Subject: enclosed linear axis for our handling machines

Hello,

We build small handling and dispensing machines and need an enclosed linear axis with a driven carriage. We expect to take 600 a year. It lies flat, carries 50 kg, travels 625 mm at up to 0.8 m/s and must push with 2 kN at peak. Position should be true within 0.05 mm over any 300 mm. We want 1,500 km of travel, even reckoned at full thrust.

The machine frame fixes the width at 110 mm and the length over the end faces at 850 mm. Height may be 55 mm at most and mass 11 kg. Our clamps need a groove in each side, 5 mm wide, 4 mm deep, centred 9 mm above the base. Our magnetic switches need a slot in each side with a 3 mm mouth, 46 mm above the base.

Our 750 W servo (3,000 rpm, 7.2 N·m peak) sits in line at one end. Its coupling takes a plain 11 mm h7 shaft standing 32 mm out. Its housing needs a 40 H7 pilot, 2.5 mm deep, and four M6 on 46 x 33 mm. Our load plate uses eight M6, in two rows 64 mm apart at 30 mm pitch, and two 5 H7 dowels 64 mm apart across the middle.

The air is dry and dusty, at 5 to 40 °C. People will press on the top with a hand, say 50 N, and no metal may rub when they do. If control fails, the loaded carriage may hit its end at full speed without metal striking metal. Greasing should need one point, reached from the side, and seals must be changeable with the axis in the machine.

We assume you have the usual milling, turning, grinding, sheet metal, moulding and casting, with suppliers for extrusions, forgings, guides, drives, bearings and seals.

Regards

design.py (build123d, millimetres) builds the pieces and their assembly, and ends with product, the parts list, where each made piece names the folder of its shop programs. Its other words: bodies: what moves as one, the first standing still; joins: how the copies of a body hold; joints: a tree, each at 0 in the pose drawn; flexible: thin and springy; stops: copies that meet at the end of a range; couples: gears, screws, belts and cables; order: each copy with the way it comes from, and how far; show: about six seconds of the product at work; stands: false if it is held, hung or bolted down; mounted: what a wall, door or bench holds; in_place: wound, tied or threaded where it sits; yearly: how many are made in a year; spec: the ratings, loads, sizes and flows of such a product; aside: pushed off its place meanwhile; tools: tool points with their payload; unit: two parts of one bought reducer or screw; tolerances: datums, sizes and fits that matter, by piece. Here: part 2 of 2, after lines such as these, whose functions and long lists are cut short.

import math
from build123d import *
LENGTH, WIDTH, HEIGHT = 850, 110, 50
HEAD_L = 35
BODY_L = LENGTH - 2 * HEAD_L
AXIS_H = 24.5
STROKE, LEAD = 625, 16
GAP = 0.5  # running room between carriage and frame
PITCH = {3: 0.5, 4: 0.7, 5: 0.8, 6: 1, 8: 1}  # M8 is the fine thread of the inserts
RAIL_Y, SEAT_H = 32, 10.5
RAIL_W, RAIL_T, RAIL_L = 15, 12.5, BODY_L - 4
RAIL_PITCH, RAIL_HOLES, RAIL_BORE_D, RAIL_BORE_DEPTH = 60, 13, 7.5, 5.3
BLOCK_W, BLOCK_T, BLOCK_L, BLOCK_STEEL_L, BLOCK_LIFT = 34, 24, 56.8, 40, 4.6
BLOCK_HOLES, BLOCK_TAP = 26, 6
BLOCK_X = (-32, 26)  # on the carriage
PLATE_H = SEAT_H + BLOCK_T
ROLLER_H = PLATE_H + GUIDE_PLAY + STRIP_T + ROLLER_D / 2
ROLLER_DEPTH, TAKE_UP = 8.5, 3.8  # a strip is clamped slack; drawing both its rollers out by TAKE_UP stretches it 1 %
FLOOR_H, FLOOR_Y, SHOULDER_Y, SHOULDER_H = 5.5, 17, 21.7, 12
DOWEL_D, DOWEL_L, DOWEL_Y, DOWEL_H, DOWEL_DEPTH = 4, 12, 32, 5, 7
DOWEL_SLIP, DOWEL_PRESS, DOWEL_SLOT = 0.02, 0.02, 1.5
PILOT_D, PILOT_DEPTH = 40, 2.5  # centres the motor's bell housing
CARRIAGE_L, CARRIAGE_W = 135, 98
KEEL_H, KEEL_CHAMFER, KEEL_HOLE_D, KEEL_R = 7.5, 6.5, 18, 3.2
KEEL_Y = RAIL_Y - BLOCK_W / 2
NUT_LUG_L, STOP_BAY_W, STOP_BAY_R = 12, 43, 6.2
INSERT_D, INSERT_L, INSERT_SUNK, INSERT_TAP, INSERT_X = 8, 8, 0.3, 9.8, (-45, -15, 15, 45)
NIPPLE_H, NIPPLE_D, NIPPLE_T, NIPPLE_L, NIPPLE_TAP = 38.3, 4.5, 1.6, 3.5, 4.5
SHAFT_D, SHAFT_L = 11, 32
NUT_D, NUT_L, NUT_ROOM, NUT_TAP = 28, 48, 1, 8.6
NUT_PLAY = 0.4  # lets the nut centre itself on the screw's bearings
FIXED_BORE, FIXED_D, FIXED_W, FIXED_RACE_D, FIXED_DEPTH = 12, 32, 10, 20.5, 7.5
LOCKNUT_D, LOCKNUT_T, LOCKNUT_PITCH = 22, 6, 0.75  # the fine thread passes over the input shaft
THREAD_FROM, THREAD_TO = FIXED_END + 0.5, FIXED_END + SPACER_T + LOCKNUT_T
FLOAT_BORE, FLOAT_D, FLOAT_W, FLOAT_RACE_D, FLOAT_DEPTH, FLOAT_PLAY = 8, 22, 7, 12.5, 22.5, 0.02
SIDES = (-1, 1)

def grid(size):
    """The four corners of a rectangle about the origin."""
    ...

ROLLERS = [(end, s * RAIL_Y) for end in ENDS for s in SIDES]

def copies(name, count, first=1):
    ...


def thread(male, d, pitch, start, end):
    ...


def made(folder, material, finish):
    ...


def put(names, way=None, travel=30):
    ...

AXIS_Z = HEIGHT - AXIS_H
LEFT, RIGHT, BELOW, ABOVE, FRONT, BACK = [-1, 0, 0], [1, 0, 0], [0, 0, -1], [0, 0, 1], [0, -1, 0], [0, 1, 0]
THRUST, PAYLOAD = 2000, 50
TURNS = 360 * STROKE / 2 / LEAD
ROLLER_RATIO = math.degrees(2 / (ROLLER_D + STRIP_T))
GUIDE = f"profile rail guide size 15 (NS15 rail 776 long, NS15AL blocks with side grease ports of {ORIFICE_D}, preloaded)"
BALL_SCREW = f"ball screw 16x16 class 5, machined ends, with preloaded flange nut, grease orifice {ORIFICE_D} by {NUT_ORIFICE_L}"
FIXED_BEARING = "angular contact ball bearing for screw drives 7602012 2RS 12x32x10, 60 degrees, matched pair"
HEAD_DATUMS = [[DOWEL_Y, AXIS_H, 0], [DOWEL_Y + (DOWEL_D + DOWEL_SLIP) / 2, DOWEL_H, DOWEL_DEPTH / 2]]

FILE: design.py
CARRIAGE = ["Carriage-1", *copies("Runner block", 4), *copies("Block screw", 16), *copies("Thread insert", 8), "Grease nipple-1",
            *copies("Grease plug", 3), *copies("Port seal", 4), *copies("Switch magnet", 2), *copies("Cover glide", 4), "Ball nut-1", *copies("Flange screw", 4)]

product = {
    "name": "Ball screw linear axis 110 x 850",
    "yearly": 600,
    "pieces": {
        "Body": made("body", "aluminium 6063-T6", "aluminium"),
        "Drive end block": made("drive_end_block", "aluminium 6061-T6", "#6b788c anodised"),
        "Idle end block": made("idle_end_block", "aluminium 6061-T6", "#6b788c anodised"),
        "Cover": made("cover", "aluminium 6063-T6", "aluminium"),
        "Carriage": made("carriage", "aluminium 6063-T6", "aluminium"),
        "Cover glide": made("cover_glide", "acetal (POM)", "white plastic"),
        "Bearing retainer": made("bearing_retainer", "steel C45", "blackened steel"),
        "Spacer": made("spacer", "steel C45", "blackened steel"),
        "Locknut": made("locknut", "steel C45", "blackened steel"),
        "Buffer": made("buffer", "TPU", "black rubber"),
        "Roller holder": made("roller_holder", "acetal (POM)", "black plastic"),
        "Strip roller": made("strip_roller", "acetal (POM)", "white plastic"),
        "Strip clamp": made("strip_clamp", "stainless steel 304", "stainless steel"),
        "Roller cap": made("roller_cap", "stainless steel 304", "stainless steel"),
        "Sealing strip": {"bought": "polyurethane flat belt 18x1, antistatic", "material": "TPU", "finish": "black rubber", "grams": 32, "flexible": True},
        "Rail": {"bought": GUIDE, "material": "steel", "finish": "steel", "grams": 1085},
        "Runner block": {"bought": GUIDE, "material": "steel", "finish": "steel", "grams": 200,
                         "threads": [thread(False, 4, PITCH[4], (a, b, BLOCK_T), (a, b, BLOCK_T - BLOCK_TAP)) for a, b in grid((BLOCK_HOLES, BLOCK_HOLES))]},
        "Ball screw": {"bought": BALL_SCREW, "material": "steel", "finish": "steel", "grams": 1200,
                       "threads": [thread(True, FIXED_BORE, LOCKNUT_PITCH, (0, 0, -BODY_L / 2 - THREAD_FROM), (0, 0, -BODY_L / 2 - THREAD_TO))]},
        "Ball nut": {"bought": BALL_SCREW, "material": "steel", "finish": "steel", "grams": 190},
        "Fixed bearing inner ring": {"bought": FIXED_BEARING, "material": "steel", "finish": "steel", "grams": 14},
        "Fixed bearing outer ring": {"bought": FIXED_BEARING, "material": "steel", "finish": "steel", "grams": 28},
        "Floating bearing inner ring": {"bought": "BEARING 608"},
        "Floating bearing outer ring": {"bought": "BEARING 608"},
        "Circlip": {"bought": "circlip DIN 471 8x0.8", "material": "spring steel", "finish": "blackened steel", "grams": 0.2, "flexible": True},
        "Sealing cap": {"bought": "bore sealing cap VK 22x4 NBR", "material": "rubber NBR", "finish": "black rubber", "grams": 2},
        "Access plug": {"bought": "push-in blanking plug 6, NBR", "material": "rubber NBR", "finish": "black rubber", "grams": 0.2},
        "Port seal": {"bought": "ORING 2.5x1.5", "material": "rubber NBR"},
        "Grease plug": {"bought": "ISO4026 M4x4"},
        "Switch magnet": {"bought": "MAGNET 4x3"},
        "Grease nipple": {"bought": "funnel grease nipple M3, round head with hex socket", "material": "steel", "finish": "zinc steel", "grams": 0.3,
                          "threads": [thread(True, 3, PITCH[3], (0, 0, 0), (0, 0, -NIPPLE_L))]},
        "Thread insert": {"bought": "stainless thread insert M6 in M8x1, 8 long", "material": "stainless steel 303", "finish": "stainless steel", "grams": 1.5,
                          "threads": [thread(True, INSERT_D, PITCH[8], (0, 0, INSERT_L), (0, 0, 0)), thread(False, 6, PITCH[6], (0, 0, INSERT_L), (0, 0, 0))]},
        "Block screw": {"bought": "low head cap screw DIN 7984 M4x8", "material": "steel", "finish": "zinc steel", "grams": 1.4,
                        "threads": [thread(True, 4, PITCH[4], (0, 0, 0), (0, 0, -8))]},
        "Rail screw": {"bought": "ISO4762 M4x14"},
        "Retainer screw": {"bought": "ISO4762 M4x14"},
        "Flange screw": {"bought": "ISO4762 M5x12"},
        "Long end screw": {"bought": "ISO4762 M5x40", "finish": "zinc steel"},
        "Short end screw": {"bought": "ISO4762 M5x35", "finish": "zinc steel"},
        "Tension screw": {"bought": "ISO4762 M3x14"},
        "Clamp screw": {"bought": "ISO10642 M3x8"},
        "Roller cap screw": {"bought": "ISO10642 M3x6"},
        "Cover screw": {"bought": "ISO7380 M3x6"},
        "Dowel": {"bought": "ISO2338 4x12"},
        "Roller pin": {"bought": "ISO2338 3x22"},
    },
    "bodies": {
        "frame": ["Body-1"],
        "screw": ["Ball screw-1", *copies("Fixed bearing inner ring", 2), "Spacer-1", "Locknut-1", "Floating bearing inner ring-1", "Circlip-1"],
        "carriage": [*CARRIAGE, *copies("Strip clamp", 4), *copies("Clamp screw", 4)],
        **{f"roller {k}": [f"Strip roller-{k}"] for k in range(1, 5)},
    },
    # locknut, thread inserts and all screws on the carriage also take medium thread lock, the tension screws a nylon patch
    "joins": [["Buffer-1", "Bearing retainer-1", "press"], ["Buffer-2", "Idle end block-1", "press"], ["Sealing cap-1", "Idle end block-1", "press"],
              ["Circlip-1", "Ball screw-1", "snap"],
              *[[name, "Idle end block-1", "press"] for name in copies("Access plug", 4)],
              *[[name, "Carriage-1", "glue"] for name in copies("Switch magnet", 2)],
              *[[name, "Carriage-1", "press"] for name in copies("Cover glide", 4)],
              *[[name, "Body-1", "press"] for name in copies("Dowel", 4)]],
    "joints": [
        {"name": "travel", "type": "slide", "on": "frame", "moves": "carriage", "at": [0, 0, AXIS_Z], "axis": RIGHT, "range": [-STROKE / 2, STROKE / 2]},
        {"name": "input", "type": "hinge", "on": "frame", "moves": "screw", "at": [-BODY_L / 2 - FIXED_DEPTH - FIXED_W, 0, AXIS_Z], "axis": LEFT, "range": [-TURNS, TURNS]},
        *[{"name": f"roller {k}", "type": "hinge", "on": "frame", "moves": f"roller {k}", "at": list((end * Pos(y, ROLLER_H, ROLLER_DEPTH)).position), "axis": FRONT}
          for k, (end, y) in enumerate(ROLLERS, 1)],
    ],
    "stops": [{"joint": "travel", "at": -STROKE / 2, "between": ["Carriage-1", "Buffer-1"]}, {"joint": "travel", "at": STROKE / 2, "between": ["Ball nut-1", "Buffer-2"]}],
    "couples": [
        {"follows": "travel", "drive": "input", "ratio": LEAD / 360, "between": ["Ball nut-1", "Ball screw-1"], "unit": True},
        *[{"follows": f"roller {k}", "drive": "travel", "ratio": ROLLER_RATIO, "between": [f"Strip roller-{k}", "Carriage-1"], "belt": f"Sealing strip-{n}"}
          for k, n in ((1, 2), (2, 1))],
        *[{"follows": f"roller {k}", "drive": f"roller {j}", "between": [f"Strip roller-{k}", f"Strip roller-{j}"], "belt": f"Sealing strip-{n}"}
          for k, j, n in ((3, 2, 1), (4, 1, 2))],
    ],
    "tools": [{"on": "Carriage-1", "at": [0, 0, 0], "payload_kg": PAYLOAD}],
    "order": [
        put("Body-1"), put(copies("Dowel", 2), LEFT), put(copies("Dowel", 2, 3), RIGHT),
        put("Rail-1", LEFT, BODY_L), put(copies("Rail screw", RAIL_HOLES), BELOW, 50),  # pressed against its shoulder
        {"group": "carriage", "steps": [
            put("Carriage-1"), put(copies("Cover glide", 4), BELOW), put(copies("Thread insert", 8), BELOW), put("Grease nipple-1", FRONT),
            put(copies("Grease plug", 2), ABOVE), put("Grease plug-3", LEFT),
            put(["Switch magnet-1", *copies("Port seal", 2)], BACK, 40), put(["Switch magnet-2", *copies("Port seal", 2, 3)], FRONT, 40),
            # all four blocks are pressed against the keel's shoulders, onto their seals, and screwed tight
            put(copies("Runner block", 2), BACK, 40), put(copies("Runner block", 2, 3), FRONT, 40), put(copies("Block screw", 16), BELOW),
            put(["Ball screw-1", "Ball nut-1"], RIGHT, 530), put(copies("Flange screw", 4), RIGHT)]},  # left snug
        put("@carriage", RIGHT, LENGTH + 20),
        # the second rail is pushed through its blocks, and each of its screws is tightened with the carriage standing next to it
        put("Rail-2", LEFT, BODY_L),
        {**put(copies("Rail screw", 3, RAIL_HOLES + 6), BELOW, 50), "aside": {name: [CARRIAGE_L, 0, 0] for name in [*CARRIAGE, "Ball screw-1"]}},
        put(copies("Rail screw", 5, RAIL_HOLES + 1) + copies("Rail screw", 5, RAIL_HOLES + 9), BELOW, 50),
        {"group": "drive end", "steps": [
            put("Drive end block-1"),
            put(["Fixed bearing inner ring-2", "Fixed bearing outer ring-2"], RIGHT), put(["Fixed bearing inner ring-1", "Fixed bearing outer ring-1"], RIGHT),
            put("Bearing retainer-1", RIGHT), put(copies("Retainer screw", 4), RIGHT), put("Buffer-1", RIGHT)]},
        put("@drive end", LEFT, 90),
        put(copies("Long end screw", 2) + copies("Short end screw", 2), LEFT, 50),
        put("Spacer-1", LEFT, 50), put("Locknut-1", LEFT, 50),
        {"group": "idle end", "steps": [put("Idle end block-1"), put("Buffer-2", LEFT)]},
        put("@idle end", RIGHT, 50),
        put(copies("Long end screw", 2, 3) + copies("Short end screw", 2, 3), RIGHT, 50),
        put(["Floating bearing inner ring-1", "Floating bearing outer ring-1"], RIGHT), put("Circlip-1", RIGHT), put("Sealing cap-1", RIGHT),
        # at the idle end of the stroke the nut centres itself; its screws are tightened through the end block, and the holes are plugged
        put(copies("Access plug", 4), RIGHT),
        put("Cover-1", BELOW), put(copies("Cover screw", 4), BELOW),
        *[{"group": f"deflector {k}", "steps": [put(f"Roller holder-{k}"), put(f"Strip roller-{k}", RIGHT if k < 3 else LEFT, 20), put(f"Roller pin-{k}", FRONT)]}
          for k in range(1, 5)],
        *[{"put": [f"@deflector {k}"], "path": [[TAKE_UP if k < 3 else -TAKE_UP, 0, 0], [0, 0, -30]]} for k in range(1, 5)],
        # each strip is pushed through under the carriage; its ends go round the rollers in the open pockets and along the guides to the clamps
        {"put": copies("Sealing strip", 2), "in_place": "threaded"},
        put(copies("Strip clamp", 4), BELOW), put(copies("Clamp screw", 4), BELOW),
        put(copies("Tension screw", 2), LEFT), put(copies("Tension screw", 2, 3), RIGHT),
        put(copies("Roller cap", 4), BELOW), put(copies("Roller cap screw", 4), BELOW),
    ],
    "show": [{"move": {"input": TURNS}, "seconds": 1.5}, {"move": {"input": -TURNS}, "seconds": 3}, {"move": {"input": 0}, "seconds": 1.5}],
    # the screw's bearings stand within 0.1 of the guides' line, and the nut's seat within 0.05: together less than the nut's play
    "tolerances": {
        "Body": {"general": "ISO 2768-mK", "datums": [[RAIL_PITCH / 2, -RAIL_Y, SEAT_H], [0, RAIL_W / 2 - RAIL_Y, SHOULDER_H - GAP]],
                 "features": [{"at": [RAIL_PITCH / 2, RAIL_Y, SEAT_H], "place": 0.04},
                              *[{"at": [s * (BODY_L - DOWEL_DEPTH) / 2, t * DOWEL_Y, DOWEL_H], "d": DOWEL_D - DOWEL_PRESS, "position": 0.1} for s in SIDES for t in SIDES]]},
        "Drive end block": {"general": "ISO 2768-mK", "datums": HEAD_DATUMS,
                            "features": [{"at": [0, AXIS_H, FIXED_DEPTH + FIXED_W], "d": FIXED_D, "size": "H7", "position": 0.05, "ra": 1.6},
                                         {"at": [0, AXIS_H, HEAD_L - PILOT_DEPTH / 2], "d": PILOT_D, "size": "H7", "position": 0.05}]},
        "Idle end block": {"general": "ISO 2768-mK", "datums": HEAD_DATUMS,
                           "features": [{"at": [0, AXIS_H, FLOAT_DEPTH + FLOAT_W / 2], "d": FLOAT_D + FLOAT_PLAY, "size": "JS7", "position": 0.05, "ra": 1.6}]},
        "Carriage": {"general": "ISO 2768-mK", "datums": [[0, KEEL_Y + KEEL_R, PLATE_H], [BLOCK_X[0], -KEEL_Y, AXIS_H]],
                     "features": [{"at": [BLOCK_X[0], KEEL_Y, AXIS_H], "place": 0.02},
                                  {"at": [(CARRIAGE_L - NUT_LUG_L) / 2, 0, AXIS_H], "d": NUT_D + NUT_PLAY, "size": "H8", "position": 0.1}]},
    },
    "stands": False,
    "mounted": ["Body-1"],  # by the machine's clamps in its side grooves
    "spec": {
        "size": [LENGTH + SHAFT_L, WIDTH, HEIGHT],
        "grams": 9500,
        "rpm": 3000,
        "work": [{"drive": "input", "by": "motor", "out": "travel", "travel": STROKE, "newtons": THRUST, "rated": 7200}],  # peak of the user's 750 W servo
        "loads": [{"on": "Carriage-1", "newtons": THRUST, "way": RIGHT, "at": [0, 0, 0]}, {"joint": "input", "newton_metres": 5.7}],
    },
}
